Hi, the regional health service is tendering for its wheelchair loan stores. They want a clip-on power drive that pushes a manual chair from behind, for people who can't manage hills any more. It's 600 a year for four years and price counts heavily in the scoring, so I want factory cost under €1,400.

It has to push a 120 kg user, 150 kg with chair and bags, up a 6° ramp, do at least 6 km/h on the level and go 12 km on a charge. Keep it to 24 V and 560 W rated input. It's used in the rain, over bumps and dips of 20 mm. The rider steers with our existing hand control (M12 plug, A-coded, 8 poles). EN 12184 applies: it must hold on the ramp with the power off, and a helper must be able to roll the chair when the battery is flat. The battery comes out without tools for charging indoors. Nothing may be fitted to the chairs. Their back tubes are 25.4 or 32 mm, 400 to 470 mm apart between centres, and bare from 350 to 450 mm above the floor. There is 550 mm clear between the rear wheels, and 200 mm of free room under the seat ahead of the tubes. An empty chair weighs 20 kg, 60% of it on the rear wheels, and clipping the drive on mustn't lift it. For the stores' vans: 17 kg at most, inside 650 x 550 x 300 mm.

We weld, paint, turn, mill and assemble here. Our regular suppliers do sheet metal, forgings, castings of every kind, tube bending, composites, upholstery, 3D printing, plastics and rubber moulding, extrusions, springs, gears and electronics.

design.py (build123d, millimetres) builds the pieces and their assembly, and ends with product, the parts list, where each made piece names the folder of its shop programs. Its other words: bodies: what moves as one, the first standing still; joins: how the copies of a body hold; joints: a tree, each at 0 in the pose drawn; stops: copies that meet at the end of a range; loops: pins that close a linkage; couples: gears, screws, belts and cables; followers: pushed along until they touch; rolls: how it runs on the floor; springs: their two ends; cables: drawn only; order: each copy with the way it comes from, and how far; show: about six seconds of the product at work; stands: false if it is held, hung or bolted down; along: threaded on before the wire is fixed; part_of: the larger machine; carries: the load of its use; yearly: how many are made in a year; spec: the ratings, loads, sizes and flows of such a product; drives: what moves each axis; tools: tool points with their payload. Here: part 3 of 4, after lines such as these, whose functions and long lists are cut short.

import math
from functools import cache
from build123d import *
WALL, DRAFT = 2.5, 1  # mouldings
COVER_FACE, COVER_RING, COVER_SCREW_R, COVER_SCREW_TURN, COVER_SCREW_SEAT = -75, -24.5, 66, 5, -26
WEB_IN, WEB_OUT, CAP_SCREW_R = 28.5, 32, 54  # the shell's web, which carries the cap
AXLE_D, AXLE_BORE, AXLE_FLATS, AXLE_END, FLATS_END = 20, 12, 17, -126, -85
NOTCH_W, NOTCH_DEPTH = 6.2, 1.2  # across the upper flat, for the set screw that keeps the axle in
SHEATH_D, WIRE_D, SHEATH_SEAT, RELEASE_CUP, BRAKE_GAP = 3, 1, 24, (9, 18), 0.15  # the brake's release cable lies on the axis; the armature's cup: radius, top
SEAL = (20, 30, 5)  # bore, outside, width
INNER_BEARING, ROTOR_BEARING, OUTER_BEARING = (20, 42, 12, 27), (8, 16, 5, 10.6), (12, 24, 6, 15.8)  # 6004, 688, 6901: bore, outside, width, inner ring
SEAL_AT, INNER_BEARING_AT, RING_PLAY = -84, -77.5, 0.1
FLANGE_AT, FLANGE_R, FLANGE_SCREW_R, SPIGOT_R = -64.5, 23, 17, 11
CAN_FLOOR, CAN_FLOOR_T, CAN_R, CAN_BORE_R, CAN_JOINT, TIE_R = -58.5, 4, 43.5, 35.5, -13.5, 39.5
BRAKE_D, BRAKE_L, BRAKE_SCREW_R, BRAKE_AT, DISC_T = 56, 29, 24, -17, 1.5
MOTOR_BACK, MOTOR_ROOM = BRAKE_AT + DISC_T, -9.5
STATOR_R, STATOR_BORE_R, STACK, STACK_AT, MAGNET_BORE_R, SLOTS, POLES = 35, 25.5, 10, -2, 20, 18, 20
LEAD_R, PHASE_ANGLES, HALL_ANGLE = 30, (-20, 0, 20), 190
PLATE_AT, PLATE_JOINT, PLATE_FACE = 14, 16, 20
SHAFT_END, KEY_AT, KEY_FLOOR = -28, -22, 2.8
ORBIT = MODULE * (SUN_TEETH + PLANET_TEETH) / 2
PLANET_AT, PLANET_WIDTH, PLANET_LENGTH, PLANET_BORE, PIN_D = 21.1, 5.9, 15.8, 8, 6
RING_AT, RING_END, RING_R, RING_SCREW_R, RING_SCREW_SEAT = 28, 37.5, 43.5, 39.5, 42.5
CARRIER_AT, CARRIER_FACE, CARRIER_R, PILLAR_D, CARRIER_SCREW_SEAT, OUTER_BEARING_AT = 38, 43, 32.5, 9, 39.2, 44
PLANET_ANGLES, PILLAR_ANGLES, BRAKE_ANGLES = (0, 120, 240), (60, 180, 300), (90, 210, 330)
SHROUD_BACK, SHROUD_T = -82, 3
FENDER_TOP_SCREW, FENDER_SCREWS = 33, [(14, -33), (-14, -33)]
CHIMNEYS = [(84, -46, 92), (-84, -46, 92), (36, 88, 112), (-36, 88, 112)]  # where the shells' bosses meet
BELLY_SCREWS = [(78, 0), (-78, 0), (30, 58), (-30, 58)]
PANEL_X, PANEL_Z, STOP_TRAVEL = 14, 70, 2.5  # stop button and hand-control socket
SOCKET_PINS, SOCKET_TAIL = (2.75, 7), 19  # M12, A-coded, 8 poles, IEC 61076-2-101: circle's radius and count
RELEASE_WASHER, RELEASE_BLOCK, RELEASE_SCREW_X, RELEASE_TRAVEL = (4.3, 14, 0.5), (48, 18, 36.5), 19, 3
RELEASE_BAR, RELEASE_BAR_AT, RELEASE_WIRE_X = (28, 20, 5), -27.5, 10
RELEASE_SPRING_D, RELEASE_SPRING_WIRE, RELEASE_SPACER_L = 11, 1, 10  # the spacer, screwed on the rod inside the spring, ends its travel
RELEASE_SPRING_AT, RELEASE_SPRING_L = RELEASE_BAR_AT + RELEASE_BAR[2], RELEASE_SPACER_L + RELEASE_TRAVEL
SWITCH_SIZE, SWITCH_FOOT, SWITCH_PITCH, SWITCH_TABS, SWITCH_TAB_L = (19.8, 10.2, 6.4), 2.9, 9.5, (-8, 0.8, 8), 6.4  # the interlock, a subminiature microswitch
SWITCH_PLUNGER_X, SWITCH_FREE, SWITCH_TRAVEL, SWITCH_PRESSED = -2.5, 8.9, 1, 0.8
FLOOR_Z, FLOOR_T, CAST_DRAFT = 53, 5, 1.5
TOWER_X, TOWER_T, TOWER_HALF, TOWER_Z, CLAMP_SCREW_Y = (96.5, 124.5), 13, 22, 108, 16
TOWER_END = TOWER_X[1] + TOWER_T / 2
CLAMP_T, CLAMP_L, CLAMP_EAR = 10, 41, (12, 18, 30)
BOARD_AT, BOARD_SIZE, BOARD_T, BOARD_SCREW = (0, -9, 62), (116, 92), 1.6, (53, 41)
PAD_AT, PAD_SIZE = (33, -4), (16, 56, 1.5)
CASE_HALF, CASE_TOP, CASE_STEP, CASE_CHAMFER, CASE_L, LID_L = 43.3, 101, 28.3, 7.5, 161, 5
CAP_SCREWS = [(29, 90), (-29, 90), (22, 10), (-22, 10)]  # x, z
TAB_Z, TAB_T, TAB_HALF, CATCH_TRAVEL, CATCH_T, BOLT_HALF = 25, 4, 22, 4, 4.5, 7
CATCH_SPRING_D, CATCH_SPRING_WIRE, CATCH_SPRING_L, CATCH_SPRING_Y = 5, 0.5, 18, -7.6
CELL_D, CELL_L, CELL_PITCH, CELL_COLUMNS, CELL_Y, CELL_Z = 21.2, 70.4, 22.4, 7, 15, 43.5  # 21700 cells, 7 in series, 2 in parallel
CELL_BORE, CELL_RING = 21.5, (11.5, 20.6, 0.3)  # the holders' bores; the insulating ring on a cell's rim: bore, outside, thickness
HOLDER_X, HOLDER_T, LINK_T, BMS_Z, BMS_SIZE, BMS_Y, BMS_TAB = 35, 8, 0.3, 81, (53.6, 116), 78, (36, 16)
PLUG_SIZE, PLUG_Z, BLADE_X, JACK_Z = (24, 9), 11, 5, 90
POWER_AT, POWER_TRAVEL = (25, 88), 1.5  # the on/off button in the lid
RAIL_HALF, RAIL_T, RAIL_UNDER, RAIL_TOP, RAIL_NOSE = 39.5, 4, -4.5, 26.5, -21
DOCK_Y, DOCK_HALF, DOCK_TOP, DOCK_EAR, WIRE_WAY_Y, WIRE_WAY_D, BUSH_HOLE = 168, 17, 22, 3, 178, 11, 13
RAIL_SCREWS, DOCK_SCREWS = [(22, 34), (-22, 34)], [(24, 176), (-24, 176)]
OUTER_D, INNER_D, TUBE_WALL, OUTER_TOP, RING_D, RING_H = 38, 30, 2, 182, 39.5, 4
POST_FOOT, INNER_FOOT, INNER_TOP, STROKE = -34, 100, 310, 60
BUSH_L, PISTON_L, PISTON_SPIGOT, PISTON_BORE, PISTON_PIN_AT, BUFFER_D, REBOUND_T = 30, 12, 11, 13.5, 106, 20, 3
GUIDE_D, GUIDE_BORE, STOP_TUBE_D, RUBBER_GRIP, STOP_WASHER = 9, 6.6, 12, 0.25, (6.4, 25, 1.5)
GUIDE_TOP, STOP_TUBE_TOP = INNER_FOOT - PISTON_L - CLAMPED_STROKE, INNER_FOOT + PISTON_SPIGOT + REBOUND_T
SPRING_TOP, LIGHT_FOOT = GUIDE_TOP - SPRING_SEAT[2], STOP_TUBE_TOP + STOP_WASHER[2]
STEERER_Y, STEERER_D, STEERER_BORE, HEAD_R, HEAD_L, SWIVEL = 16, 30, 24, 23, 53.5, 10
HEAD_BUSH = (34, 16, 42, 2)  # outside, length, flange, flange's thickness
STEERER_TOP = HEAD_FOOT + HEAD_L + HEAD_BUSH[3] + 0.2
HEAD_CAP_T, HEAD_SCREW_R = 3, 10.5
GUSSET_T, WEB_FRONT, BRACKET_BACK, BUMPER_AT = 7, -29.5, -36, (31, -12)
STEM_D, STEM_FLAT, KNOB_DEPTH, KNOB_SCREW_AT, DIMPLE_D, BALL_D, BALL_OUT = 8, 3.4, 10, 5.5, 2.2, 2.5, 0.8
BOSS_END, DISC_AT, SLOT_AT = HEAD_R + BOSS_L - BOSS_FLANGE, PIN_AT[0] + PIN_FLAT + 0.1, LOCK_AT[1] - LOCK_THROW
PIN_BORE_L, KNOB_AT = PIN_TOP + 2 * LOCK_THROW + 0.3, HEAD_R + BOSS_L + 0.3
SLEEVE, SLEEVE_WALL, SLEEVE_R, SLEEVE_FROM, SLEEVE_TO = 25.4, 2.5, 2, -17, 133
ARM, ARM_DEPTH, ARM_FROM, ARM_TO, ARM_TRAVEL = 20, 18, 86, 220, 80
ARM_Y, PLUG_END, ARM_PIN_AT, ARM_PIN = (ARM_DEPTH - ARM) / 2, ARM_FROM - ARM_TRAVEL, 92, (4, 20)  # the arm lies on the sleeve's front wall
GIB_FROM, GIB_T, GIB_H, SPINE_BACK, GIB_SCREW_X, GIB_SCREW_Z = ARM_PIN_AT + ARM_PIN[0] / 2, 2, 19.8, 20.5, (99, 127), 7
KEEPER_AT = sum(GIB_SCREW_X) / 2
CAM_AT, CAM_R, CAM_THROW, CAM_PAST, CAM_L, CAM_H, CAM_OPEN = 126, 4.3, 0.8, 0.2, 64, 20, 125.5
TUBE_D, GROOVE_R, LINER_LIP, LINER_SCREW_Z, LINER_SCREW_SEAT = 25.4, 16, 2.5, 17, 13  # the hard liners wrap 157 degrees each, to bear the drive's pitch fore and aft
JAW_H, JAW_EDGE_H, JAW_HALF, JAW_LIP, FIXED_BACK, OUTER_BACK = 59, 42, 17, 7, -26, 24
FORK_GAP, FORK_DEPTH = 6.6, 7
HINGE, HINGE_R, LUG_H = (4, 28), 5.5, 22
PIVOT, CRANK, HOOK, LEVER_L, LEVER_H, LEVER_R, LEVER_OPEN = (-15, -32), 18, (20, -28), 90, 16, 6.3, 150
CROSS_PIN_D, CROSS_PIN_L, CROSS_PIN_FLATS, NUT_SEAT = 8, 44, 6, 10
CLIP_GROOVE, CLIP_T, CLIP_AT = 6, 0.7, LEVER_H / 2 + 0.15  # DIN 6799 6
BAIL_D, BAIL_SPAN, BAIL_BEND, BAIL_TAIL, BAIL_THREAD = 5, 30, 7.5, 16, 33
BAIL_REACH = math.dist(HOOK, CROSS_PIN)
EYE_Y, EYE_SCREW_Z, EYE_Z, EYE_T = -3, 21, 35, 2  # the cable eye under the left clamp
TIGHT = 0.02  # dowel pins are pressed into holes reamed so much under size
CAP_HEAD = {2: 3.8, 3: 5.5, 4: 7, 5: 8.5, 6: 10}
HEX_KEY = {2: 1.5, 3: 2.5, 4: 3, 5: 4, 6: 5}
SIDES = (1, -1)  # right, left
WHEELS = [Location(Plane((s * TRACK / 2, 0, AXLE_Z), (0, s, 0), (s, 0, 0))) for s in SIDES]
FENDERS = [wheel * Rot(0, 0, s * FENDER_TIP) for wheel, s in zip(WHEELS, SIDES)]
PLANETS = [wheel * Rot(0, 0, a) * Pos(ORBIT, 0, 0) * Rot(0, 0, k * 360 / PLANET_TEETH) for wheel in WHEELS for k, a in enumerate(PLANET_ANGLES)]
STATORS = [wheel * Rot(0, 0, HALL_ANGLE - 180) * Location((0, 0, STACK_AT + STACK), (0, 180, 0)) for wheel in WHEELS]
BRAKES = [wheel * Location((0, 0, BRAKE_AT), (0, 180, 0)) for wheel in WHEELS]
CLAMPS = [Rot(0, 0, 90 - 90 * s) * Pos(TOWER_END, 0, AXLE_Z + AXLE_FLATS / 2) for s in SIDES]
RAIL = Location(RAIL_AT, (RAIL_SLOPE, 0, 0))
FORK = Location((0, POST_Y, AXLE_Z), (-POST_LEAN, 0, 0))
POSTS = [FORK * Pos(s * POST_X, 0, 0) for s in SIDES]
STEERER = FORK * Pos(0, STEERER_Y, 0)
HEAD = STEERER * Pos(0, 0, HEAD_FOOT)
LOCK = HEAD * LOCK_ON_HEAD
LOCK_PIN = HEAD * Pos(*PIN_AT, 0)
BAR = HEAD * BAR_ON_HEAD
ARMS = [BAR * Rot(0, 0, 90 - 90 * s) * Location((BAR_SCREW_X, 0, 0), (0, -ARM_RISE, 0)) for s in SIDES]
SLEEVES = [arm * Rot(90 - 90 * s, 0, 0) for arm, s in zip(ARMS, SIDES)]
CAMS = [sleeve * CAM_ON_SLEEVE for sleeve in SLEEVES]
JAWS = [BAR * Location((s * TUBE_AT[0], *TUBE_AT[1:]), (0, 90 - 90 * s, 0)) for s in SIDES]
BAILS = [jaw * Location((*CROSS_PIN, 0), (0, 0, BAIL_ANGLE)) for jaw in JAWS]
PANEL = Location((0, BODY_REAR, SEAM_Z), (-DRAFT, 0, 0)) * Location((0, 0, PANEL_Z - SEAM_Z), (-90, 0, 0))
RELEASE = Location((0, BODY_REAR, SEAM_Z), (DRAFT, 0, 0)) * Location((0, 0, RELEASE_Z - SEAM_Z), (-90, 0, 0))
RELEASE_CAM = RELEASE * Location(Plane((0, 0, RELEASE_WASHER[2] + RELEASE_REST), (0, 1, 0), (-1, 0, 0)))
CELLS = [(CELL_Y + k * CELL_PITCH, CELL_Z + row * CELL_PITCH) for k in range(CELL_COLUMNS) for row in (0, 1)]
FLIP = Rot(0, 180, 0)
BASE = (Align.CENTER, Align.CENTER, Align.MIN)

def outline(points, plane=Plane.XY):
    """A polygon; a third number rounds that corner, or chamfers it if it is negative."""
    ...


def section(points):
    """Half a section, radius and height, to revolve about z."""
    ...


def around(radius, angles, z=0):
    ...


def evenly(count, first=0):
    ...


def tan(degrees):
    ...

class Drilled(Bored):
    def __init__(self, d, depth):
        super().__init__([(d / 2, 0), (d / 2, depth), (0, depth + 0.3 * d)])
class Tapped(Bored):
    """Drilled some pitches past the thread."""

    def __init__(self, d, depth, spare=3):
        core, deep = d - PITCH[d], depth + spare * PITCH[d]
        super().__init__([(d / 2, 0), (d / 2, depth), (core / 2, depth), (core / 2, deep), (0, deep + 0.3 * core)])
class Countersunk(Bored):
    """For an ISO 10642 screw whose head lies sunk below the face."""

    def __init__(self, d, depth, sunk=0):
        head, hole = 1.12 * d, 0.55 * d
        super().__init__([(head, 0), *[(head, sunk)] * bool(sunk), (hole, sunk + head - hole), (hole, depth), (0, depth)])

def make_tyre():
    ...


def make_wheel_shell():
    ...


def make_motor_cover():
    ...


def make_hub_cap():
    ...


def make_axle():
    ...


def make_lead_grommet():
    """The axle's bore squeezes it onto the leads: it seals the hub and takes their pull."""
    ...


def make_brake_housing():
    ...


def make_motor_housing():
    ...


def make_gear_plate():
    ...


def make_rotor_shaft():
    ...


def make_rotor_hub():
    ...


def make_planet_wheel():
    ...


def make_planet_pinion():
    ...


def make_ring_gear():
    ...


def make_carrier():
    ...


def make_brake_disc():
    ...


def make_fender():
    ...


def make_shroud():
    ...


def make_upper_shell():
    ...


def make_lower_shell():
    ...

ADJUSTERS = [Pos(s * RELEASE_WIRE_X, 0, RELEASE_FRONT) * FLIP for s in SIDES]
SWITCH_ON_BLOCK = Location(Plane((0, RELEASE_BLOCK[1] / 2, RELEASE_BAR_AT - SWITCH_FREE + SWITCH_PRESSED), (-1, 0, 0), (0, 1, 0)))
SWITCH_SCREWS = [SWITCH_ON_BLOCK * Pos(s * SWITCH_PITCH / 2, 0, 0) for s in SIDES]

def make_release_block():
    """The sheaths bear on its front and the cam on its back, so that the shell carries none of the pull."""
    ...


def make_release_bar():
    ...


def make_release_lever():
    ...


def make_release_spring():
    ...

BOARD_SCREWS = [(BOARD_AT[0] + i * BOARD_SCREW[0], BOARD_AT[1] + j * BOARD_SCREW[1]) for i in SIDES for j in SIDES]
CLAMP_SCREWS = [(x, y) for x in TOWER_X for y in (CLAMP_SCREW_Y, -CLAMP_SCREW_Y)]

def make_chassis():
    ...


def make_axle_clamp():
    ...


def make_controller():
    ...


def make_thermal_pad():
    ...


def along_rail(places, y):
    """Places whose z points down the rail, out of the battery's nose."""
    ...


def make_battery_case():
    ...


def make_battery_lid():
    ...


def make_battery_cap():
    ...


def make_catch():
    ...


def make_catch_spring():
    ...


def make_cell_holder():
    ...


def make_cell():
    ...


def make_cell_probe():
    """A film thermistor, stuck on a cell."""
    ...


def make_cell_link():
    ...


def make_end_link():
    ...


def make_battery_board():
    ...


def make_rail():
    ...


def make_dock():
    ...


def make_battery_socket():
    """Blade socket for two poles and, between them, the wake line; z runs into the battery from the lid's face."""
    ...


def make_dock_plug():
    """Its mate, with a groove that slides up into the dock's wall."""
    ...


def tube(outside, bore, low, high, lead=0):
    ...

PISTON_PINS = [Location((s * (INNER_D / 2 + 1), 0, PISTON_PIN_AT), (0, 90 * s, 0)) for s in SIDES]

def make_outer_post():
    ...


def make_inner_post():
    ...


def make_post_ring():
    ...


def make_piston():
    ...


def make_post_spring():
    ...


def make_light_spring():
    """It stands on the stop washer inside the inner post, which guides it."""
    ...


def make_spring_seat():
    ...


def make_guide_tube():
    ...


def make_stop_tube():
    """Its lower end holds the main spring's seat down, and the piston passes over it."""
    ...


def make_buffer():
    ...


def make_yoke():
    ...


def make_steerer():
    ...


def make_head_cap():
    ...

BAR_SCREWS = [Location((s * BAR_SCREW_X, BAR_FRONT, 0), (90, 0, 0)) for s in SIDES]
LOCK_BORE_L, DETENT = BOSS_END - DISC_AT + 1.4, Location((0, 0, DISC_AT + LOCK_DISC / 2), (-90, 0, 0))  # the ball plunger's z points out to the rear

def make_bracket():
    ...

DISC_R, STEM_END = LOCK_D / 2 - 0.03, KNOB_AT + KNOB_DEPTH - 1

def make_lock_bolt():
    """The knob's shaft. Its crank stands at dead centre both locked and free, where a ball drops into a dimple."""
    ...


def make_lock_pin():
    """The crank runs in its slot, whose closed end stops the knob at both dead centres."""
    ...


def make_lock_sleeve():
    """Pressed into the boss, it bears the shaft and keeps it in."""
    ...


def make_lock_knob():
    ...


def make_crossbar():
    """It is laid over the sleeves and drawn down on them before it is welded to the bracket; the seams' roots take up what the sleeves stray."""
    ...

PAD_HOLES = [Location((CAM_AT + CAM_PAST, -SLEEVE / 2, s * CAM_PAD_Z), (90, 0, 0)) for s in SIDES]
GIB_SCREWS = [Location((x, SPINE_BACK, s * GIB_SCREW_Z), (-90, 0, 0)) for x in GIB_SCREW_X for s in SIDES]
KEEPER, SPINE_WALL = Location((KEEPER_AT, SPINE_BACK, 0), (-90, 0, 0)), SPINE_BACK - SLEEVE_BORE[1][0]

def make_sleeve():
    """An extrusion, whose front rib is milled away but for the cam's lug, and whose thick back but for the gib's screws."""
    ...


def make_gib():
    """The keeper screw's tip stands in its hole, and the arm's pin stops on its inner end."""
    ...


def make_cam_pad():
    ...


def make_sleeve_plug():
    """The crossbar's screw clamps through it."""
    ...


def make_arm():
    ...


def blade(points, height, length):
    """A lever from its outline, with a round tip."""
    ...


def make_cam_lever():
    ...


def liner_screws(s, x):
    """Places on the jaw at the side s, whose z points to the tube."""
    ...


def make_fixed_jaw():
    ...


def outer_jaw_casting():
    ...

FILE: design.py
def make_outer_jaw():
    with BuildPart() as jaw:
        add(outer_jaw_casting())
        with Locations(HINGE):
            Cylinder((5 - TIGHT) / 2, JAW_EDGE_H, mode=Mode.SUBTRACT)
        with Locations(*liner_screws(1, GROOVE_R - 1)):
            Tapped(3, 9)
    return jaw.part


def make_liner():
    """Not quite as high as its jaw, on whose lips its flanges lie."""
    with BuildPart() as liner:
        with BuildSketch():
            Circle(GROOVE_R)
            add(outline([(-GROOVE_R, -GROOVE_R), (-JAW_LIP, -GROOVE_R), (-JAW_LIP, GROOVE_R), (-GROOVE_R, GROOVE_R)]), mode=Mode.INTERSECT)
            add(outline([(-JAW_LIP, -15.8), (-LINER_LIP, -15.6), (-LINER_LIP, 15.6), (-JAW_LIP, 15.8)]))
            Circle(TUBE_D / 2, mode=Mode.SUBTRACT)
        extrude(amount=JAW_H / 2, both=True)
        side = [(-LINER_LIP, 20), (-12, JAW_H / 2 - 2), (-GROOVE_R - 1, JAW_H / 2 - 1.5)]
        extrude(outline(side + [(x, -z) for x, z in reversed(side)], Plane.XZ), GROOVE_R, both=True, mode=Mode.INTERSECT)
        with Locations(*liner_screws(-1, LINER_SCREW_SEAT - 1)):
            Countersunk(3, GROOVE_R - LINER_SCREW_SEAT + 1.5, 1)
    return liner.part


LEVER_OUTLINE = [(0, -LEVER_R), (-CRANK - 5, -LEVER_R, 9), (-44, 0, 30), (-74, 1.5, 30), (-LEVER_L, -3), (-LEVER_L, 1), (-74, 6, 34), (-40, 6), (-CRANK - 6, LEVER_R), (0, LEVER_R)]


def lever_casting():
    with BuildPart() as lever:
        add(blade(LEVER_OUTLINE, LEVER_H, LEVER_L - 0.1))
        Cylinder(LEVER_R, LEVER_H)
        Box(2 * FORK_DEPTH, 14, FORK_GAP, mode=Mode.SUBTRACT)
    return lever.part


def make_clamp_lever():
    with BuildPart() as lever:
        add(lever_casting())
        Cylinder((5 - TIGHT) / 2, LEVER_H, mode=Mode.SUBTRACT)
        with Locations((-CRANK, 0)):
            Cylinder(CROSS_PIN_D / 2, LEVER_H, mode=Mode.SUBTRACT)
    return lever.part


CROSS_PIN_SECTION = [(0, -CROSS_PIN_L / 2), (CROSS_PIN_D / 2 - 0.08, -CROSS_PIN_L / 2, -0.5), (CROSS_PIN_D / 2 - 0.08, CROSS_PIN_L / 2, -0.5), (0, CROSS_PIN_L / 2)]


def make_cross_pin():
    with BuildPart() as pin:
        revolve(section(CROSS_PIN_SECTION), Axis.Z)
        for s in SIDES:
            revolve(tube(CROSS_PIN_D + 1, CLIP_GROOVE, s * CLIP_AT, s * (CLIP_AT + CLIP_T + 0.05)), Axis.Z, mode=Mode.SUBTRACT)
        with Locations(*[(i * (CROSS_PIN_FLATS / 2 + 1), 0, j * BAIL_SPAN / 2) for i in SIDES for j in SIDES]):
            Box(2, CROSS_PIN_D, NUT_SEAT, mode=Mode.SUBTRACT)  # seats for the nuts
        with Locations(*[Location((CROSS_PIN_FLATS / 2, 0, s * BAIL_SPAN / 2), (0, 90, 0)) for s in SIDES]):
            Drilled(BAIL_D + 0.2, CROSS_PIN_FLATS)
    return pin.part


def make_bail():
    with BuildPart() as bail:
        with BuildLine(Plane.XZ) as path:
            FilletPolyline((-BAIL_TAIL, BAIL_SPAN / 2), (BAIL_REACH, BAIL_SPAN / 2), (BAIL_REACH, -BAIL_SPAN / 2), (-BAIL_TAIL, -BAIL_SPAN / 2), radius=BAIL_BEND)
        with BuildSketch(Plane((-BAIL_TAIL, 0, BAIL_SPAN / 2), z_dir=(1, 0, 0))):
            Circle(BAIL_D / 2)
        sweep(path=path.line)
    return bail.part


def make_cable_eye():
    with BuildPart() as eye:
        with BuildSketch():
            SlotCenterPoint((0, (EYE_Z - EYE_SCREW_Z) / 2), (0, 0), 11)
            with Locations((0, 0), (0, EYE_Z - EYE_SCREW_Z)):
                Circle(2.25, mode=Mode.SUBTRACT)
        extrude(amount=EYE_T)
    return eye.part


# ---- Standard parts
def screw(d, length, head, key):
    """A shank under the given half section of a head, with a hexagon socket."""
    top = max(p[1] for p in head)
    with BuildPart() as part:
        revolve(section([(0, -length), (d / 2, -length, -min(0.12 * d, 0.6)), *head, (0, top)]), Axis.Z)
        with BuildSketch(Plane.XY.offset(top)):
            RegularPolygon(key / 2, 6, major_radius=False)
        extrude(amount=-0.4 * d, mode=Mode.SUBTRACT)
    return part.part


def cap_screw(d, length):
    return screw(d, length, [(d / 2, 0), (CAP_HEAD[d] / 2, 0), (CAP_HEAD[d] / 2, d, -0.1 * d)], HEX_KEY[d])


def button_screw(d, length):
    return screw(d, length, [(d / 2, 0), (0.95 * d, 0), (0.95 * d, 0.1 * d), (0.8 * d, 0.3 * d), (0.42 * d, 0.55 * d)], 0.62 * d)


def countersunk_screw(d, length):
    return screw(d, length, [(d / 2, -0.62 * d), (1.12 * d, 0)], 0.62 * d)


def set_screw(d, length):
    return screw(d, length, [(d / 2, 0)], d / 2)


def tapping_screw(d, length):
    with BuildPart() as part:
        revolve(section([(0, -length), (0.1 * d, -length), (d / 2, 0.8 * d - length), (d / 2, 0), (0.95 * d, 0), (0.95 * d, 0.48 * d), (0.62 * d, 0.83 * d), (0, 0.83 * d)]), Axis.Z)
        with Locations((0, 0, 0.83 * d)):
            Box(d, 0.2 * d, d, mode=Mode.SUBTRACT)
            Box(0.2 * d, d, d, mode=Mode.SUBTRACT)
    return part.part


def nut(d, flats, height, collar=0):
    with BuildPart() as part:
        with BuildSketch():
            RegularPolygon(flats / 2, 6, major_radius=False)
        extrude(amount=height)
        if collar:
            Cylinder(0.46 * flats, height + collar, align=BASE)
        Cylinder(d / 2, height + collar, align=BASE, mode=Mode.SUBTRACT)
    return part.part


def ring(bore, outside, width):
    with BuildPart() as part:
        revolve(tube(outside, bore, 0, width), Axis.Z)
    return part.part


def bearing(bore, outside, width, shoulder):
    """Inner and outer ring."""
    inner = [(bore / 2, 0, -0.3), (shoulder / 2, 0), (shoulder / 2, width), (bore / 2, width, -0.3)]
    outer = [(shoulder / 2 + 0.3, 0), (outside / 2, 0, -0.3), (outside / 2, width, -0.3), (shoulder / 2 + 0.3, width)]
    return turned(inner), turned(outer)


def dowel(d, length):
    with BuildPart() as part:
        revolve(section([(0, 0), (d / 2, 0, -0.1 * d), (d / 2, length, -0.1 * d), (0, length)]), Axis.Z)
    return part.part


def flanged_bush(bore, outside, length, flange, thickness):
    """The flange stands on z = 0."""
    with BuildPart() as part:
        revolve(section([(bore / 2 + 0.02, thickness - length), (outside / 2, thickness - length, -0.3), (outside / 2, 0), (flange / 2, 0), (flange / 2, thickness), (bore / 2 + 0.02, thickness)]), Axis.Z)
    return part.part


def o_ring(bore, cord):
    with BuildPart() as part:
        Torus((bore + cord) / 2, cord / 2)
    return part.part


def turned(points):
    with BuildPart() as part:
        revolve(section(points), Axis.Z)
    return part.part


def make_axle_seal():
    r, outside, width = SEAL[0] / 2, SEAL[1] / 2, SEAL[2]
    return turned([(r + 0.4, 0), (outside, 0), (outside, width), (outside - 1.2, width), (outside - 1.2, 1.4), (r + 2, 1.4), (r + 1.6, width - 0.6), (r + 0.5, width - 0.6), (r - 0.2, width - 1.6), (r + 0.6, 1.4)])


def make_key():
    with BuildPart() as key:
        with BuildSketch():
            SlotOverall(8, 2)
        extrude(amount=2)
        chamfer(key.faces().sort_by(Axis.Z)[0].edges() + key.faces().sort_by(Axis.Z)[-1].edges(), 0.2)
    return key.part


def make_e_clip():
    with BuildPart() as clip:
        with BuildSketch():
            Circle(6)
            Circle(CLIP_GROOVE / 2, mode=Mode.SUBTRACT)
            Polygon((2.6, 0), (2.6, 3), (2.9, 7), (-2.9, 7), (-2.6, 3), (-2.6, 0), align=None, mode=Mode.SUBTRACT)
        extrude(amount=CLIP_T)
    return clip.part


def make_eye_bolt():
    with BuildPart() as bolt:
        Cylinder(4, FORK_GAP - 0.4)
        with Locations(Rot(-90, 0, 0)):
            Cylinder(2, 40, align=BASE)  # DIN 444 M4 x 40
        Cylinder(2.03, FORK_GAP, mode=Mode.SUBTRACT)
    return bolt.part


def make_stator():
    with BuildPart() as stack:
        revolve(section([(STATOR_BORE_R, 0), (STATOR_R, 0, -0.2), (STATOR_R, STACK, -0.2), (STATOR_BORE_R, STACK)]), Axis.Z)
        with PolarLocations(STATOR_BORE_R, SLOTS):
            Box(2.4, 1.2, STACK, align=BASE, mode=Mode.SUBTRACT)  # slot mouths between the teeth
    return stack.part


def make_windings():
    inner, outer = STATOR_BORE_R + 1.3, STATOR_R - 2
    with BuildPart() as windings:
        for root, end in ((0, -5), (STACK, STACK + 5)):
            revolve(section([(inner, root), (outer, root), (outer, end, -1.5), (inner, end, -1.5)]), Axis.Z)
            with Locations(*around(LEAD_R, evenly(SLOTS), end)):
                Box(9, 1, 7.5, mode=Mode.SUBTRACT)  # between the coils
    return windings.part


def make_hall_board():
    top = STACK + 5
    with BuildPart() as leads:
        revolve(tube(2 * LEAD_R + 4, 2 * STATOR_BORE_R + 0.8, top, top + 1.2).rotate(Axis.Z, -90), Axis.Z, 180)
        with Locations(*around(STATOR_BORE_R + 0.65, [k * 240 / POLES for k in (-1, 0, 1)], STACK + 0.2)):
            Box(1, 2.8, 5.8, align=BASE)  # three sensors, 120 electrical degrees apart
        with Locations(*around(LEAD_R, [HALL_ANGLE - a for a in PHASE_ANGLES], top)):
            Cylinder(0.9, 10, align=BASE)  # the phases' ends
    return leads.part


def make_magnet_rotor():
    with BuildPart() as rotor:
        revolve(tube(2 * STATOR_BORE_R - 1.2, 2 * MAGNET_BORE_R, -2, STACK + 2), Axis.Z)
        with Locations(*around(STATOR_BORE_R - 0.6, evenly(POLES), -2)):
            Box(5.4, 0.5, STACK + 4, align=BASE, mode=Mode.SUBTRACT)  # between the magnets
    return rotor.part


def make_brake_body():
    """The release cable's sheath is seated in its back."""
    r, top = RELEASE_CUP[0] + 0.5, RELEASE_CUP[1] + 2
    seat = [(SHEATH_D / 2 + 0.1, BRAKE_L - 0.8), (SHEATH_D / 2 + 0.1, SHEATH_SEAT), (WIRE_D, SHEATH_SEAT), (WIRE_D, top), (r, top)]
    with BuildPart() as body:
        revolve(section([(r, 8 + BRAKE_GAP), (BRAKE_D / 2, 8 + BRAKE_GAP), (BRAKE_D / 2, BRAKE_L, -0.5), (17.3, BRAKE_L), (17.3, BRAKE_L - 0.8), *seat]), Axis.Z)
        with Locations(*around(BRAKE_SCREW_R, BRAKE_ANGLES)):
            Cylinder(2.75, 9, align=BASE)
            Cylinder(1.6, BRAKE_L, align=BASE, mode=Mode.SUBTRACT)
    return body.part


def make_brake_plate():
    """The armature. The release cable pulls it off the linings, against 85 N of springs, by the cup over the shaft's end."""
    r, top = RELEASE_CUP
    with BuildPart() as plate:
        revolve(section([(7.5, 5), (BRAKE_D / 2 - 0.5, 5), (BRAKE_D / 2 - 0.5, 8), (r, 8), (r, top), (0.6 * WIRE_D, top), (0.6 * WIRE_D, top - 2), (7.5, top - 2)]), Axis.Z)
        with Locations(*around(BRAKE_SCREW_R, BRAKE_ANGLES)):
            Cylinder(2.95, 8, align=BASE, mode=Mode.SUBTRACT)  # it slides on the sleeves
    return plate.part


def make_brake_rotor():
    with BuildPart() as rotor:
        revolve(section([(4, 0), (20.25, 0), (20.25, 5), (7, 5), (7, 10), (4, 10)]), Axis.Z)
        Box(2, 5, 10, align=(Align.CENTER, Align.MIN, Align.MIN), mode=Mode.SUBTRACT)
    return rotor.part


def socket_contacts(z):
    return [Pos(0, 0, z), *around(SOCKET_PINS[0], evenly(SOCKET_PINS[1], 90 + 180 / SOCKET_PINS[1]), z)]


def make_control_socket():
    """The sealed socket's shell; its flange lies on z = 0, on a rubber ring."""
    return turned([(6, -15), (8, -15), (8, 0), (10, 0), (10, 4, -0.4), (6, 4)])


def make_socket_insert():
    with BuildPart() as insert:
        revolve(section([(0, -15), (5.97, -15), (5.97, -5), (4.2, -5), (4.2, 3.5), (0, 3.5)]), Axis.Z)
        with Locations((0, 4.2, -5)):
            Box(0.9, 0.7, 9, align=BASE, mode=Mode.SUBTRACT)  # the coding's keyway
        with Locations(*socket_contacts(-15)):
            Cylinder(0.63, 19, align=BASE, mode=Mode.SUBTRACT)
    return insert.part


def make_socket_contacts():
    with BuildPart() as contacts:
        with Locations(*socket_contacts(-SOCKET_TAIL)):
            Cylinder(0.6, SOCKET_TAIL + 3.2, align=BASE)
        with Locations(*socket_contacts(-5.8)):
            Cylinder(0.42, 9, align=BASE, mode=Mode.SUBTRACT)
        with Locations(*socket_contacts(-SOCKET_TAIL)):
            Cylinder(0.42, 3.2, align=BASE, mode=Mode.SUBTRACT)  # solder cups
    return contacts.part


def make_socket_cap():
    return turned([(4.5, -2), (6, -2, -0.5), (6, 4), (8, 4), (8, 10, -0.8), (0, 10), (0, 4), (4.5, 4)])


def make_interlock_switch():
    """One side lies on z = 0, and y runs from its holes toward its plunger."""
    top = SWITCH_SIZE[1] - SWITCH_FOOT
    with BuildPart() as case:
        with Locations((0, top - SWITCH_SIZE[1] / 2, 0)):
            Box(*SWITCH_SIZE, align=BASE)
        chamfer(case.edges().filter_by(Axis.Z), 0.4)
        with GridLocations(SWITCH_PITCH, 1, 2, 1):
            Cylinder(2.35 / 2, SWITCH_SIZE[2], align=BASE, mode=Mode.SUBTRACT)
        with Locations(Location((SWITCH_PLUNGER_X, top, SWITCH_SIZE[2] / 2), (90, 0, 0))):
            Cylinder(1.05, 2.2, align=BASE, mode=Mode.SUBTRACT)
    return case.part


def make_interlock_tabs():
    with BuildPart() as tabs:
        with Locations(*[(x, -SWITCH_FOOT - SWITCH_TAB_L / 2, SWITCH_SIZE[2] / 2) for x in SWITCH_TABS]):
            Box(0.5, SWITCH_TAB_L, 2.8)
    return tabs.part


def make_adjuster():
    """The barrel in which a sheath ends; z = 0 is the block's face."""
    return turned([(WIRE_D, -7), (2.5, -7, -0.4), (2.5, 6), (4, 6), (4, 13, -0.5), (SHEATH_D / 2 + 0.1, 13), (SHEATH_D / 2 + 0.1, 8), (WIRE_D, 8)])


def make_stop_switch():
    with BuildPart() as switch:
        revolve(section([(0, -26), (7, -26), (7, -15), (8, -15), (8, 0), (9, 0), (9, 2, -0.8), (6.1, 2), (6.1, -0.5 - STOP_TRAVEL), (0, -0.5 - STOP_TRAVEL)]), Axis.Z)
        with Locations(*[(x, 0, -33) for x in (-4, 0, 4)]):
            Box(0.5, 2.8, 7, align=BASE)
    return switch.part


def make_power_switch():
    with BuildPart() as switch:
        revolve(section([(0, -18), (5, -18), (5, -12), (6, -12), (6, 0), (7, 0), (7, 1.5, -0.8), (4.6, 1.5), (4.6, -1.1 - POWER_TRAVEL), (0, -1.1 - POWER_TRAVEL)]), Axis.Z)
        with Locations(*[(x, 0, -23) for x in (-2.5, 2.5)]):
            Box(0.5, 2.2, 5, align=BASE)
    return switch.part


def make_detent_body():
    """The ball plunger's sleeve; its nose lies on z = 0."""
    with BuildPart() as body:
        revolve(section([(0, -5.55), (1.3, -5.55), (1.3, -0.15), (1.23, -0.15), (1.23, 0), (2, 0, -0.32), (2, -9, -0.32), (0, -9)]), Axis.Z)
        with Locations((0, 0, -9)):
            Box(4, 0.6, 1.4, mode=Mode.SUBTRACT)
    return body.part


def make_detent_ball():
    with BuildPart() as ball:
        with Locations((0, 0, BALL_OUT - BALL_D / 2)):
            Sphere(BALL_D / 2)
    return ball.part


# ---- Where the small parts go
def on(frames, places):
    return [frame * place for frame in frames for place in places]


def up(frames, z):
    return [frame * Pos(0, 0, z) for frame in frames]


def inward(places):
    return [place * FLIP for place in places]


ROTOR_BEARINGS = on(WHEELS, [Pos(0, 0, MOTOR_ROOM - ROTOR_BEARING[2]), Pos(0, 0, PLATE_AT)])
CELL_PLACES = [RAIL * Location((0, y, z), (0, 90 if k // 2 % 2 else -90, 0)) for k, (y, z) in enumerate(CELLS)]
LINK_COLUMNS, END_COLUMNS = [(k + 0.5, 1 if k % 2 else -1) for k in range(CELL_COLUMNS - 1)], [(0, 1), (CELL_COLUMNS - 1, -1)]  # column, side
LINKS, END_LINKS = ([RAIL * Location(Plane((s * CELL_L / 2, CELL_Y + k * CELL_PITCH, CELL_Z + CELL_PITCH / 2), (0, s, 0), (s, 0, 0))) for k, s in group] for group in (LINK_COLUMNS, END_COLUMNS))
PLUG, JACK, POWER = (RAIL * place for place in along_rail([(0, PLUG_Z), (0, JACK_Z), POWER_AT], CASE_L + LID_L))
PROBED = 3  # the upper cell of the second pair
PROBE = RAIL * Location((0, *CELLS[PROBED]), (0, -90, 0))
DETENT_NOSE = LOCK * DETENT * Pos(0, 0, DISC_R + 0.25) * FLIP
BMS = RAIL * Pos(0, BMS_Y, BMS_Z)
RAIL_NUTS = [RAIL * Pos(x, y, RAIL_UNDER - WALL) * FLIP for x, y in RAIL_SCREWS + DOCK_SCREWS]
STOP, SOCKET = (PANEL * Pos(s * PANEL_X, 0, 0) for s in SIDES)
INTERLOCK = RELEASE * SWITCH_ON_BLOCK
INTERLOCK_TIP = INTERLOCK * Location((SWITCH_PLUNGER_X, SWITCH_FREE - SWITCH_PRESSED, SWITCH_SIZE[2] / 2), (-90, 0, 0))
NIPPLES = [RELEASE * Pos(s * RELEASE_WIRE_X, 0, RELEASE_SPRING_AT) for s in SIDES]
EYE = JAWS[1] * Location(Plane((FIXED_BACK, EYE_Y, EYE_SCREW_Z), (0, -1, 0), (-1, 0, 0)))
CAM_PADS = up(on(SLEEVES, PAD_HOLES), (ARM - SLEEVE) / 2)
GIBS = on(SLEEVES, [Location((KEEPER_AT, ARM_Y + ARM_DEPTH / 2, 0), (-90, 0, 0))])
BAIL_NUTS = on(BAILS, [Location((i * CROSS_PIN_FLATS / 2, 0, j * BAIL_SPAN / 2), (0, 90 * i, 0)) * Rot(0, 0, 30) for i in SIDES for j in SIDES])
BAIL_ENDS = on(BAILS, [Location((-BAIL_TAIL, 0, s * BAIL_SPAN / 2), (0, -90, 0)) for s in SIDES])
FENDER_HEADS = [place for fender, wheel in zip(FENDERS, WHEELS) for place in up([*[fender * Pos(x, y, 0) for x, y in FENDER_SCREWS], wheel * Pos(0, FENDER_TOP_SCREW, 0)], SHROUD_BACK + SHROUD_T)]

if __name__ == "__main__":
    chassis, axle_clamp, controller, thermal_pad = make_chassis(), make_axle_clamp(), make_controller(), make_thermal_pad()
    upper_shell, lower_shell, fender, shroud = make_upper_shell(), make_lower_shell(), make_fender(), make_shroud()
    tyre, wheel_shell, motor_cover, hub_cap, ring_gear = make_tyre(), make_wheel_shell(), make_motor_cover(), make_hub_cap(), make_ring_gear()
    axle, brake_housing, motor_housing, gear_plate, carrier = make_axle(), make_brake_housing(), make_motor_housing(), make_gear_plate(), make_carrier()
    rotor_shaft, rotor_hub, planet_wheel, planet_pinion, brake_disc = make_rotor_shaft(), make_rotor_hub(), make_planet_wheel(), make_planet_pinion(), make_brake_disc()
    lead_grommet, sleeve_plug = make_lead_grommet(), make_sleeve_plug()
    battery_case, battery_lid, battery_cap, catch, catch_spring = make_battery_case(), make_battery_lid(), make_battery_cap(), make_catch(), make_catch_spring()
    cell_holder, cell_link, end_link, battery_board, rail, dock = make_cell_holder(), make_cell_link(), make_end_link(), make_battery_board(), make_rail(), make_dock()
    outer_post, inner_post, post_ring, piston = make_outer_post(), make_inner_post(), make_post_ring(), make_piston()
    post_spring, light_spring, spring_seat, guide_tube, stop_tube, buffer = make_post_spring(), make_light_spring(), make_spring_seat(), make_guide_tube(), make_stop_tube(), make_buffer()
    release_block, release_bar, release_lever, release_spring = make_release_block(), make_release_bar(), make_release_lever(), make_release_spring()
    lock_pin, cam_pad, gib = make_lock_pin(), make_cam_pad(), make_gib()
    yoke, steerer, head_cap, bracket, lock_bolt, lock_sleeve, lock_knob = make_yoke(), make_steerer(), make_head_cap(), make_bracket(), make_lock_bolt(), make_lock_sleeve(), make_lock_knob()
    crossbar, sleeve, arm, cam_lever, cable_eye = make_crossbar(), make_sleeve(), make_arm(), make_cam_lever(), make_cable_eye()
    fixed_jaw, outer_jaw, liner, clamp_lever, cross_pin, bail = make_fixed_jaw(), make_outer_jaw(), make_liner(), make_clamp_lever(), make_cross_pin(), make_bail()

    stator, windings, hall_board, magnet_rotor = make_stator(), make_windings(), make_hall_board(), make_magnet_rotor()
    brake_body, brake_plate, brake_rotor, key, axle_seal = make_brake_body(), make_brake_plate(), make_brake_rotor(), make_key(), make_axle_seal()

    cell, battery_socket, dock_plug, eye_bolt, e_clip = make_cell(), make_battery_socket(), make_dock_plug(), make_eye_bolt(), make_e_clip()
    control_socket, stop_switch, stop_button = make_control_socket(), make_stop_switch(), turned([(0, -0.5), (6, -0.5), (6, 2.3, 0.25), (0, 2.3)])
    power_switch, power_button = make_power_switch(), turned([(0, -1), (4.5, -1), (4.5, 1.8, 0.25), (0, 1.8)])
    socket_insert, contacts, socket_cap, detent_body, detent_ball = make_socket_insert(), make_socket_contacts(), make_socket_cap(), make_detent_body(), make_detent_ball()
    interlock_switch, interlock_tabs, interlock_plunger = make_interlock_switch(), make_interlock_tabs(), turned([(0, -2.8), (1, -2.8), (1, 0, 0.4), (0, 0)])
    adjuster, adjuster_nut, nipple, gib_nut, gib_screw, keeper_screw, switch_screw = make_adjuster(), nut(5, 8, 2.7), ring(WIRE_D, 4, 5), nut(6, 10, 3.2), set_screw(6, 16), button_screw(4, 12), cap_screw(2, 10)
    socket_nut, switch_nut, jack_nut, power_nut = nut(16, 19, 3), nut(16, 18, 3), nut(8, 13, 4), nut(12, 14, 3)
    cell_ring, cell_probe, jack_cap = ring(*CELL_RING), make_cell_probe(), turned([(0, 1.5), (1.3, 1.5), (1.3, -2), (2.9, -2), (2.9, 2), (6, 2), (6, 4, 0.8), (0, 4)])
    bail_cap = turned([(0, 0), (2.4, 0), (2.4, -7.5), (3.5, -7.5), (3.2, 0), (1.6, 6, 1), (0, 6)])
    jack = turned([(0, -13), (3.25, -13), (3.25, -8), (4, -8), (4, 0), (5, 0), (5, 2), (2.8, 2), (2.8, -7), (1, -7), (1, 1), (0, 1)])
    axle_inner, axle_outer = bearing(*INNER_BEARING)
    rotor_inner, rotor_outer = bearing(*ROTOR_BEARING)
    stub_inner, stub_outer = bearing(*OUTER_BEARING)
    cover_ring, wiper = o_ring(140, 1.5), o_ring(INNER_D, 1.5)
    planet_bush, head_bush = flanged_bush(PIN_D, PLANET_BORE, 8, 12, 1), flanged_bush(STEERER_D, *HEAD_BUSH)
    planet_pin, piston_pin, cam_pin, hinge_pin, lever_pin, arm_pin = dowel(PIN_D, 28), dowel(3, 8), dowel(4, CAM_H), dowel(5, 40), dowel(5, LEVER_H), dowel(*ARM_PIN)
    bumper, washer, stop_washer, release_washer = turned([(0, -3), (5.9, -3), (7, 0), (0, 0)]), ring(4.3, 9, 0.8), ring(*STOP_WASHER), ring(*RELEASE_WASHER)
    rebound_ring, release_spacer, bail_nut = ring(STOP_TUBE_D - RUBBER_GRIP, BUFFER_D, REBOUND_T), nut(4, 7, RELEASE_SPACER_L), nut(BAIL_D, 8, 4.7)
    wire_bush = turned([(4.9, -WALL, 0.4), (6.2, -WALL), (6.2, 0), (WIRE_WAY_D / 2 + 0.01, 0), (WIRE_WAY_D / 2 + 0.01, RAIL_T - 0.1, -0.3), (4.9, RAIL_T - 0.1)])
    lock_nut, plain_nut, post_nut, post_rod = nut(4, 7, 3.2, 1.8), nut(4, 7, 3.2), nut(6, 10, 5.2, 1.8), turned([(0, -170), (3, -170, -0.6), (3, 0), (0, 0)])
    axle_screw, tie_screw, carrier_screw, ring_screw, cover_screw, brake_screw = cap_screw(5, 10), cap_screw(4, 40), cap_screw(4, 25), cap_screw(4, 12), cap_screw(4, 20), cap_screw(3, 35)
    clamp_screw, bar_screw, eye_clip_screw, long_set_screw, knob_screw = cap_screw(6, 20), cap_screw(6, 40), cap_screw(4, 6), set_screw(6, 10), set_screw(4, 8)
    board_screw, long_button, short_button, belly_screw = button_screw(3, 8), button_screw(4, 16), button_screw(4, 10), button_screw(5, 12)
    rail_screw, liner_screw, small_tapping, shell_screw = countersunk_screw(4, 16), countersunk_screw(3, 10), tapping_screw(2.9, 13), tapping_screw(3.9, 16)

    assembly = Compound(children=[
        Location() * chassis,  # Chassis-1
        *[place * axle_clamp for place in CLAMPS],  # Axle clamp
        *[place * clamp_screw for place in on(CLAMPS, [Pos(x - TOWER_END, y, CLAMP_T) for x, y in CLAMP_SCREWS])],  # Clamp screw
        *[place * Pos(TOWER_X[0] - TOWER_END, 0, 10 - NOTCH_DEPTH) * long_set_screw for place in CLAMPS],  # Axle set screw
        Location(BOARD_AT) * controller,  # Controller-1
        *[Location(BOARD_AT) * Pos(s * PAD_AT[0], PAD_AT[1], -PAD_SIZE[2]) * thermal_pad for s in SIDES],  # Thermal pad
        *[Location((x, y, BOARD_AT[2] + BOARD_T)) * board_screw for x, y in BOARD_SCREWS],  # Board screw
        Location() * upper_shell,  # Upper shell-1
        Location() * lower_shell,  # Lower shell-1
        *[Location((x, y, FLOOR_Z - WALL)) * FLIP * belly_screw for x, y in BELLY_SCREWS],  # Belly screw
        *[Location((x, y, z - WALL)) * FLIP * shell_screw for x, y, z in CHIMNEYS],  # Shell screw
        STOP * stop_switch,  # Stop switch-1
        STOP * stop_button,  # Stop button-1
        STOP * Pos(0, 0, -WALL - 3) * switch_nut,  # Switch nut-1
        SOCKET * control_socket,  # Control socket-1
        SOCKET * socket_insert,  # Socket insert-1
        SOCKET * contacts,  # Socket contacts-1
        SOCKET * Pos(0, 0, -WALL - 3) * socket_nut,  # Socket nut-1
        SOCKET * socket_cap,  # Socket cap-1
        RELEASE * release_block,  # Release block-1
        *[RELEASE * Pos(s * RELEASE_SCREW_X, 0, 0) * short_button for s in SIDES],  # Release screw
        RELEASE * release_washer,  # Release washer-1
        RELEASE_CAM * release_lever,  # Release lever-1
        RELEASE_CAM * Pos(0, 0, -CAM_H / 2) * cam_pin,  # Release pin-1
        RELEASE_CAM * eye_bolt,  # Eye bolt-1
        RELEASE * Pos(0, 0, RELEASE_SPRING_AT) * release_spring,  # Release spring-1
        RELEASE * Pos(0, 0, RELEASE_SPRING_AT) * release_spacer,  # Release spacer-1
        RELEASE * Pos(0, 0, RELEASE_BAR_AT) * release_bar,  # Release bar-1
        RELEASE * Pos(0, 0, RELEASE_BAR_AT) * FLIP * lock_nut,  # Release lock nut-1
        *[place * nipple for place in NIPPLES],  # Cable nipple
        *[RELEASE * place * adjuster for place in ADJUSTERS],  # Cable adjuster
        *[RELEASE * place * adjuster_nut for place in ADJUSTERS],  # Adjuster nut
        INTERLOCK * interlock_switch,  # Interlock switch-1
        INTERLOCK * interlock_tabs,  # Interlock tabs-1
        INTERLOCK_TIP * interlock_plunger,  # Interlock plunger-1
        *[RELEASE * place * switch_screw for place in up(SWITCH_SCREWS, SWITCH_SIZE[2])],  # Interlock screw
        *[place * fender for place in FENDERS],  # Fender
        *[place * shroud for place in FENDERS],  # Shroud
        *[place * long_button for place in FENDER_HEADS],  # Fender screw

        *[place * tyre for place in WHEELS],  # Tyre
        *[place * wheel_shell for place in WHEELS],  # Wheel shell
        *[place * motor_cover for place in WHEELS],  # Motor cover
        *[place * hub_cap for place in WHEELS],  # Hub cap
        *[place * ring_gear for place in WHEELS],  # Ring gear
        *[place * ring_screw for place in on(WHEELS, around(RING_SCREW_R, evenly(6), RING_SCREW_SEAT))],  # Ring screw
        *[place * cover_screw for place in inward(on(WHEELS, around(COVER_SCREW_R, evenly(6, COVER_SCREW_TURN), COVER_SCREW_SEAT)))],  # Cover screw
        *[place * small_tapping for place in inward(on(WHEELS, around(CAP_SCREW_R, evenly(3, 35), WEB_IN)))],  # Cap screw
        *[place * cover_ring for place in up(WHEELS, -18)],  # Cover O-ring
        *[place * axle_seal for place in up(WHEELS, SEAL_AT + 0.5)],  # Axle seal
        *[place * axle_inner for place in up(WHEELS, INNER_BEARING_AT)],  # Axle bearing inner ring
        *[place * axle_outer for place in up(WHEELS, INNER_BEARING_AT)],  # Axle bearing outer ring
        *[place * stub_inner for place in up(WHEELS, OUTER_BEARING_AT)],  # Stub bearing inner ring
        *[place * stub_outer for place in up(WHEELS, OUTER_BEARING_AT)],  # Stub bearing outer ring
        *[place * axle for place in WHEELS],  # Axle
        *[place * lead_grommet for place in up(WHEELS, AXLE_END)],  # Lead grommet
        *[place * axle_screw for place in on(WHEELS, around(FLANGE_SCREW_R, evenly(4, 45), CAN_FLOOR + CAN_FLOOR_T))],  # Axle screw
        *[place * brake_housing for place in WHEELS],  # Brake housing
        *[place * motor_housing for place in WHEELS],  # Motor housing
        *[place * gear_plate for place in WHEELS],  # Gear plate
        *[place * tie_screw for place in on(WHEELS, around(TIE_R, PILLAR_ANGLES, PLATE_FACE))],  # Tie screw
        *[place * carrier for place in WHEELS],  # Carrier
        *[place * carrier_screw for place in on(WHEELS, around(ORBIT, PILLAR_ANGLES, CARRIER_SCREW_SEAT))],  # Carrier screw
        *[place * planet_pin for place in on(WHEELS, around(ORBIT, PLANET_ANGLES, PLATE_AT))],  # Planet pin
        *[place * planet_wheel for place in up(PLANETS, PLANET_AT)],  # Planet wheel
        *[place * planet_pinion for place in up(PLANETS, PLANET_AT)],  # Planet pinion
        *[place * planet_bush for place in on(PLANETS, [Pos(0, 0, PLANET_AT) * FLIP, Pos(0, 0, PLANET_AT + PLANET_LENGTH)])],  # Planet bush
        *[place * rotor_shaft for place in WHEELS],  # Rotor shaft
        *[place * rotor_hub for place in WHEELS],  # Rotor hub
        *[place * rotor_inner for place in ROTOR_BEARINGS],  # Rotor bearing inner ring
        *[place * rotor_outer for place in ROTOR_BEARINGS],  # Rotor bearing outer ring
        *[place * stator for place in STATORS],  # Stator
        *[place * windings for place in STATORS],  # Windings
        *[place * hall_board for place in STATORS],  # Hall board
        *[place * magnet_rotor for place in STATORS],  # Magnet rotor
        *[place * Location((0, KEY_FLOOR, KEY_AT), (-90, 0, 90)) * key for place in WHEELS],  # Key
        *[place * brake_disc for place in up(WHEELS, BRAKE_AT)],  # Brake disc
        *[place * brake_body for place in BRAKES],  # Brake body
        *[place * brake_plate for place in BRAKES],  # Brake plate
        *[place * brake_rotor for place in BRAKES],  # Brake rotor
        *[place * brake_screw for place in on(BRAKES, around(BRAKE_SCREW_R, BRAKE_ANGLES, BRAKE_L))],  # Brake screw

        RAIL * rail,  # Rail-1
        RAIL * dock,  # Dock-1
        PLUG * dock_plug,  # Dock plug-1
        RAIL * Pos(0, WIRE_WAY_Y, RAIL_UNDER) * wire_bush,  # Wire bush-1
        *[RAIL * Pos(x, y, RAIL_UNDER + RAIL_T) * rail_screw for x, y in RAIL_SCREWS],  # Rail screw
        *[RAIL * Pos(x, y, RAIL_UNDER + RAIL_T + DOCK_EAR) * long_button for x, y in DOCK_SCREWS],  # Dock screw
        *[place * washer for place in RAIL_NUTS],  # Rail washer
        *[place * lock_nut for place in up(RAIL_NUTS, 0.8)],  # Rail nut
        RAIL * battery_case,  # Battery case-1
        RAIL * battery_lid,  # Battery lid-1
        RAIL * battery_cap,  # Battery cap-1
        *[RAIL * place * small_tapping for place in along_rail(CAP_SCREWS, -WALL)],  # Battery screw
        RAIL * catch,  # Catch-1
        RAIL * Pos(0, CATCH_SPRING_Y, TAB_Z + TAB_T / 2) * catch_spring,  # Catch spring-1
        *[RAIL * Pos(x, 0, 0) * cell_holder for x in (HOLDER_X - HOLDER_T, -HOLDER_X)],  # Cell holder
        *[place * cell for place in CELL_PLACES],  # Cell
        *[place * cell_ring for place in up(CELL_PLACES, CELL_L / 2 - CELL_RING[2])],  # Cell ring
        PROBE * cell_probe,  # Cell thermistor-1
        *[place * cell_link for place in LINKS],  # Cell link
        *[place * end_link for place in END_LINKS],  # End link
        BMS * battery_board,  # Battery board-1
        PLUG * battery_socket,  # Battery socket-1
        JACK * FLIP * jack,  # Charging jack-1
        JACK * Pos(0, 0, WALL) * jack_nut,  # Jack nut-1
        JACK * FLIP * jack_cap,  # Jack cap-1
        POWER * FLIP * power_switch,  # Power switch-1
        POWER * FLIP * power_button,  # Power button-1
        POWER * Pos(0, 0, WALL) * power_nut,  # Power nut-1

        *[place * outer_post for place in POSTS],  # Outer post
        *[place * post_ring for place in POSTS],  # Post ring
        *[place * wiper for place in up(POSTS, OUTER_TOP + RING_H - 2)],  # Wiper
        *[place * post_spring for place in up(POSTS, POST_FOOT)],  # Post spring
        *[place * buffer for place in up(POSTS, POST_FOOT)],  # Buffer
        *[place * guide_tube for place in up(POSTS, POST_FOOT)],  # Guide tube
        *[place * spring_seat for place in up(POSTS, SPRING_TOP)],  # Spring seat
        *[place * stop_tube for place in up(POSTS, GUIDE_TOP)],  # Stop tube
        *[place * light_spring for place in up(POSTS, LIGHT_FOOT)],  # Light spring
        *[place * rebound_ring for place in up(POSTS, INNER_FOOT + PISTON_SPIGOT)],  # Rebound ring
        *[place * stop_washer for place in up(POSTS, STOP_TUBE_TOP)],  # Stop washer
        *[place * post_rod for place in up(POSTS, STOP_TUBE_TOP + 11)],  # Post rod
        *[place * post_nut for place in up(POSTS, LIGHT_FOOT)],  # Post nut
        *[place * inner_post for place in POSTS],  # Inner post
        *[place * piston for place in POSTS],  # Piston
        *[place * piston_pin for place in up(on(POSTS, PISTON_PINS), -9.2)],  # Piston pin
        FORK * yoke,  # Yoke-1
        STEERER * steerer,  # Steerer-1
        STEERER * Pos(0, 0, STEERER_TOP) * head_cap,  # Head cap-1
        *[STEERER * place * short_button for place in around(HEAD_SCREW_R, evenly(4, 45), STEERER_TOP + HEAD_CAP_T)],  # Head screw

        HEAD * bracket,  # Bracket-1
        *[HEAD * place * head_bush for place in (FLIP, Pos(0, 0, HEAD_L))],  # Head bush
        *[HEAD * Location((s * BUMPER_AT[0], BRACKET_BACK, BUMPER_AT[1]), (90, 0, 0)) * bumper for s in SIDES],  # Bumper
        LOCK * lock_bolt,  # Lock bolt-1
        LOCK_PIN * lock_pin,  # Lock pin-1
        LOCK * Pos(0, 0, BOSS_END) * lock_sleeve,  # Lock sleeve-1
        DETENT_NOSE * detent_body,  # Detent body-1
        DETENT_NOSE * detent_ball,  # Detent ball-1
        LOCK * Pos(0, 0, KNOB_AT) * lock_knob,  # Lock knob-1
        LOCK * Location((0, STEM_FLAT + 8, KNOB_AT + KNOB_SCREW_AT), (-90, 0, 0)) * knob_screw,  # Knob screw-1
        BAR * crossbar,  # Crossbar-1
        *[BAR * place * bar_screw for place in BAR_SCREWS],  # Bar screw
        *[place * sleeve for place in SLEEVES],  # Sleeve
        *[place * sleeve_plug for place in ARMS],  # Sleeve plug
        *[place * Pos(0, s * ARM_Y, 0) * arm for place, s in zip(ARMS, SIDES)],  # Arm
        *[place * Location((ARM_PIN_AT, 0.1 - ARM / 2, 0), (-90, 0, 0)) * arm_pin for place in SLEEVES],  # Arm pin
        *[place * gib for place in GIBS],  # Gib
        *[place * gib_screw for place in up(on(SLEEVES, GIB_SCREWS), 16 + ARM / 2 - SPINE_BACK)],  # Gib screw
        *[place * gib_nut for place in on(SLEEVES, GIB_SCREWS)],  # Gib nut
        *[place * KEEPER * keeper_screw for place in SLEEVES],  # Keeper screw
        *[place * cam_lever for place in CAMS],  # Cam lever
        *[place * cam_pin for place in up(CAMS, -CAM_H / 2)],  # Cam pin
        *[place * cam_pad for place in CAM_PADS],  # Cam pad
        *[place * fixed_jaw for place in JAWS],  # Fixed jaw
        *[place * outer_jaw for place in JAWS],  # Outer jaw
        *[place * liner for place in on(JAWS, [Location(), Rot(0, 0, 180)])],  # Liner
        *[place * liner_screw for place in on(JAWS, liner_screws(-1, LINER_SCREW_SEAT) + liner_screws(1, LINER_SCREW_SEAT))],  # Liner screw
        *[place * Pos(*HINGE, -20) * hinge_pin for place in JAWS],  # Hinge pin
        *[place * Pos(*PIVOT, 0) * clamp_lever for place in JAWS],  # Clamp lever
        *[place * Pos(*PIVOT, -LEVER_H / 2) * lever_pin for place in JAWS],  # Lever pin
        *[place * cross_pin for place in BAILS],  # Cross pin
        *[place * e_clip for place in on(BAILS, [turn * Pos(0, 0, CLIP_AT + 0.02) for turn in (Location(), FLIP)])],  # Pin clip
        *[place * bail for place in BAILS],  # Bail
        *[place * bail_nut for place in BAIL_NUTS],  # Bail nut
        *[place * bail_cap for place in BAIL_ENDS],  # Bail cap
        EYE * cable_eye,  # Cable eye-1
        EYE * Pos(0, 0, EYE_T) * short_button,  # Eye screw-1
        EYE * Pos(0, EYE_Z - EYE_SCREW_Z, EYE_T) * eye_clip_screw,  # Clip screw-1
        EYE * Pos(0, EYE_Z - EYE_SCREW_Z, 0) * FLIP * plain_nut,  # Clip nut-1
    ])


# ---- The product's description
def point(frame, x=0, y=0, z=0):
    return [round(v, 3) for v in (frame * Pos(x, y, z)).position]


def shift(frame, x, y, z):
    return [round(v, 6) for v in (frame * Pos(x, y, z)).position - frame.position]


def way(frame, x=0, y=0, z=1):
    return shift(frame, *Vector(x, y, z).normalized())


def made(material, finish, *names, **more):
    return {name: {"folder": name.lower().replace(" ", "_"), "material": material, "finish": finish, **more} for name in names}


def bought(what, *names, **more):
    return {name: {"bought": what, **more} for name in names}


def of(side, *kinds):
    """The copies on one side, 0 right and 1 left; a kind is a name, or a name and its number a side."""
    pairs = [(kind, 1) if isinstance(kind, str) else kind for kind in kinds]
    return [f"{name}-{side * count + k + 1}" for name, count in pairs for k in range(count)]


def every(name, count):
    return [f"{name}-{k + 1}" for k in range(count)]


def put(copies, direction=None, travel=40, **more):
    step = {"put": [copies] if isinstance(copies, str) else copies, **more}
    return {**step, "from": direction, "travel": travel} if direction else step


def group(name, *steps):
    return {"group": name, "steps": list(steps)}


def hinge(name, base, frame, span=None, **more):
    return {"name": name, "type": "hinge", "on": base, "moves": name, "at": point(frame), "axis": way(frame), **({"range": span} if span else {}), **more}


def slide(name, base, frame, axis, span, **more):
    return {"name": name, "type": "slide", "on": base, "moves": name, "at": point(frame), "axis": axis, "range": span, **more}


def cable(d, finish, body, corners, bend=None):
    """A lead along straight runs, with each corner bent to the given radius or to three and a half diameters."""
    corners = [Vector(corner) for corner in corners]
    runs = [(b - a).normalized() for a, b in zip(corners, corners[1:])]
    marks = [(corners[0], runs[0])]
    for corner, before, after in zip(corners[1:], runs, runs[1:]):
        reach = max((bend or 3.5 * d) * tan(before.get_angle(after) / 2), 1)
        marks += [(corner - before * reach, before), (corner + after * reach, after)]
    marks.append((corners[-1], runs[-1]))
    return {"d": d, "finish": finish, "through": [[body, [round(v, 2) for v in at], [round(v, 3) for v in heading]] for at, heading in marks]}


HAND = ("right", "left")
GREY, WHITE, RED = "#3c3d3f plastic", "white paint", "#c8202a paint"
MOTOR = "frameless torque motor 70 x 10, bore 40, 0.75 N m, Hall sensors, wound for 24 V"
BRAKE = "spring-applied brake 1 N m, 24 V, bore 8, 56 x 29, with hand release by Bowden cable"
SWITCH = "panel push button 16 mm, latching, flush, 3 A"
M12_SOCKET = "circular connector M12 A, 8 pins, panel, front mount, 30 V, 2 A"  # female contacts, potted, IP67
POWER_SWITCH = "panel push button 12 mm, momentary, flush, 2 A"
MICROSWITCH = "sealed subminiature microswitch 20 x 10 x 6.4, IP67, 3 A 30 V, tab 2.8"
BALL_PLUNGER = "ball plunger M4 x 9, slot, steel, 4 to 9 N"


def thread(male, d, pitch, z0, z1):
    return [{"male": male, "d": d, "pitch": pitch, "from": [0, 0, z0], "to": [0, 0, z1]}]


# The A356 castings are heat-treated to T6. Screws in metal go in with medium threadlocker; gears, posts and the head's lock are greased.
# Cover, ring and cap screws pierce the hub, so they are the self-sealing kind, with an O-ring under the head; the rail's screws and its wire bush are bedded in sealant
PIECES = {
    **made("aluminium A356", "aluminium", "Chassis", "Wheel shell"),
    **made("aluminium A356", RED, "Motor cover"),

    **made("aluminium A356", WHITE, "Bracket", "Fixed jaw", "Outer jaw", "Clamp lever", "Cam lever"),
    **made("aluminium 6061-T6", "aluminium", "Axle clamp", "Brake housing", "Motor housing", "Rotor hub", "Guide tube", "Stop tube", "Sleeve plug", "Release block", "Release bar"),
    **made("aluminium A356", "black paint", "Release lever"),
    **made("aluminium 7075-T6", "aluminium", "Gear plate", "Carrier"),
    **made("aluminium 6061-T6", WHITE, "Yoke", "Head cap", "Lock sleeve", "Lock knob", "Crossbar", "Sleeve", "Arm"),
    **made("aluminium 6061-T6", "chrome", "Outer post"),
    **made("aluminium 7075-T6", "black anodised aluminium", "Steerer"),
    **made("aluminium 6063-T6", RED, "Rail"),
    **made("alloy steel 42CrMo4", "steel", "Axle", "Rotor shaft", "Planet pinion"),
    **made("steel C45", "steel", "Ring gear", "Brake disc"),
    **made("sintered steel", "steel", "Planet wheel"),
    **made("steel DC01", "nickel", "Cell link", "End link"),
    **made("stainless steel 304", "chrome", "Inner post"),
    **made("stainless steel 304", "stainless steel", "Cable eye", "Catch spring", "Release spring"),
    **made("stainless spring steel 301", "stainless steel", "Gib"),  # rolled hard, so that the screws' tips don't sink in
    **made("stainless steel 420", "stainless steel", "Cross pin"),
    **made("spring steel", "steel", "Post spring", "Light spring"),
    **made("alloy steel 42CrMo4", "nickel", "Lock bolt", "Lock pin", "Bail"),
    **made("PC-ABS", GREY, "Upper shell", "Lower shell", "Fender", "Shroud"),
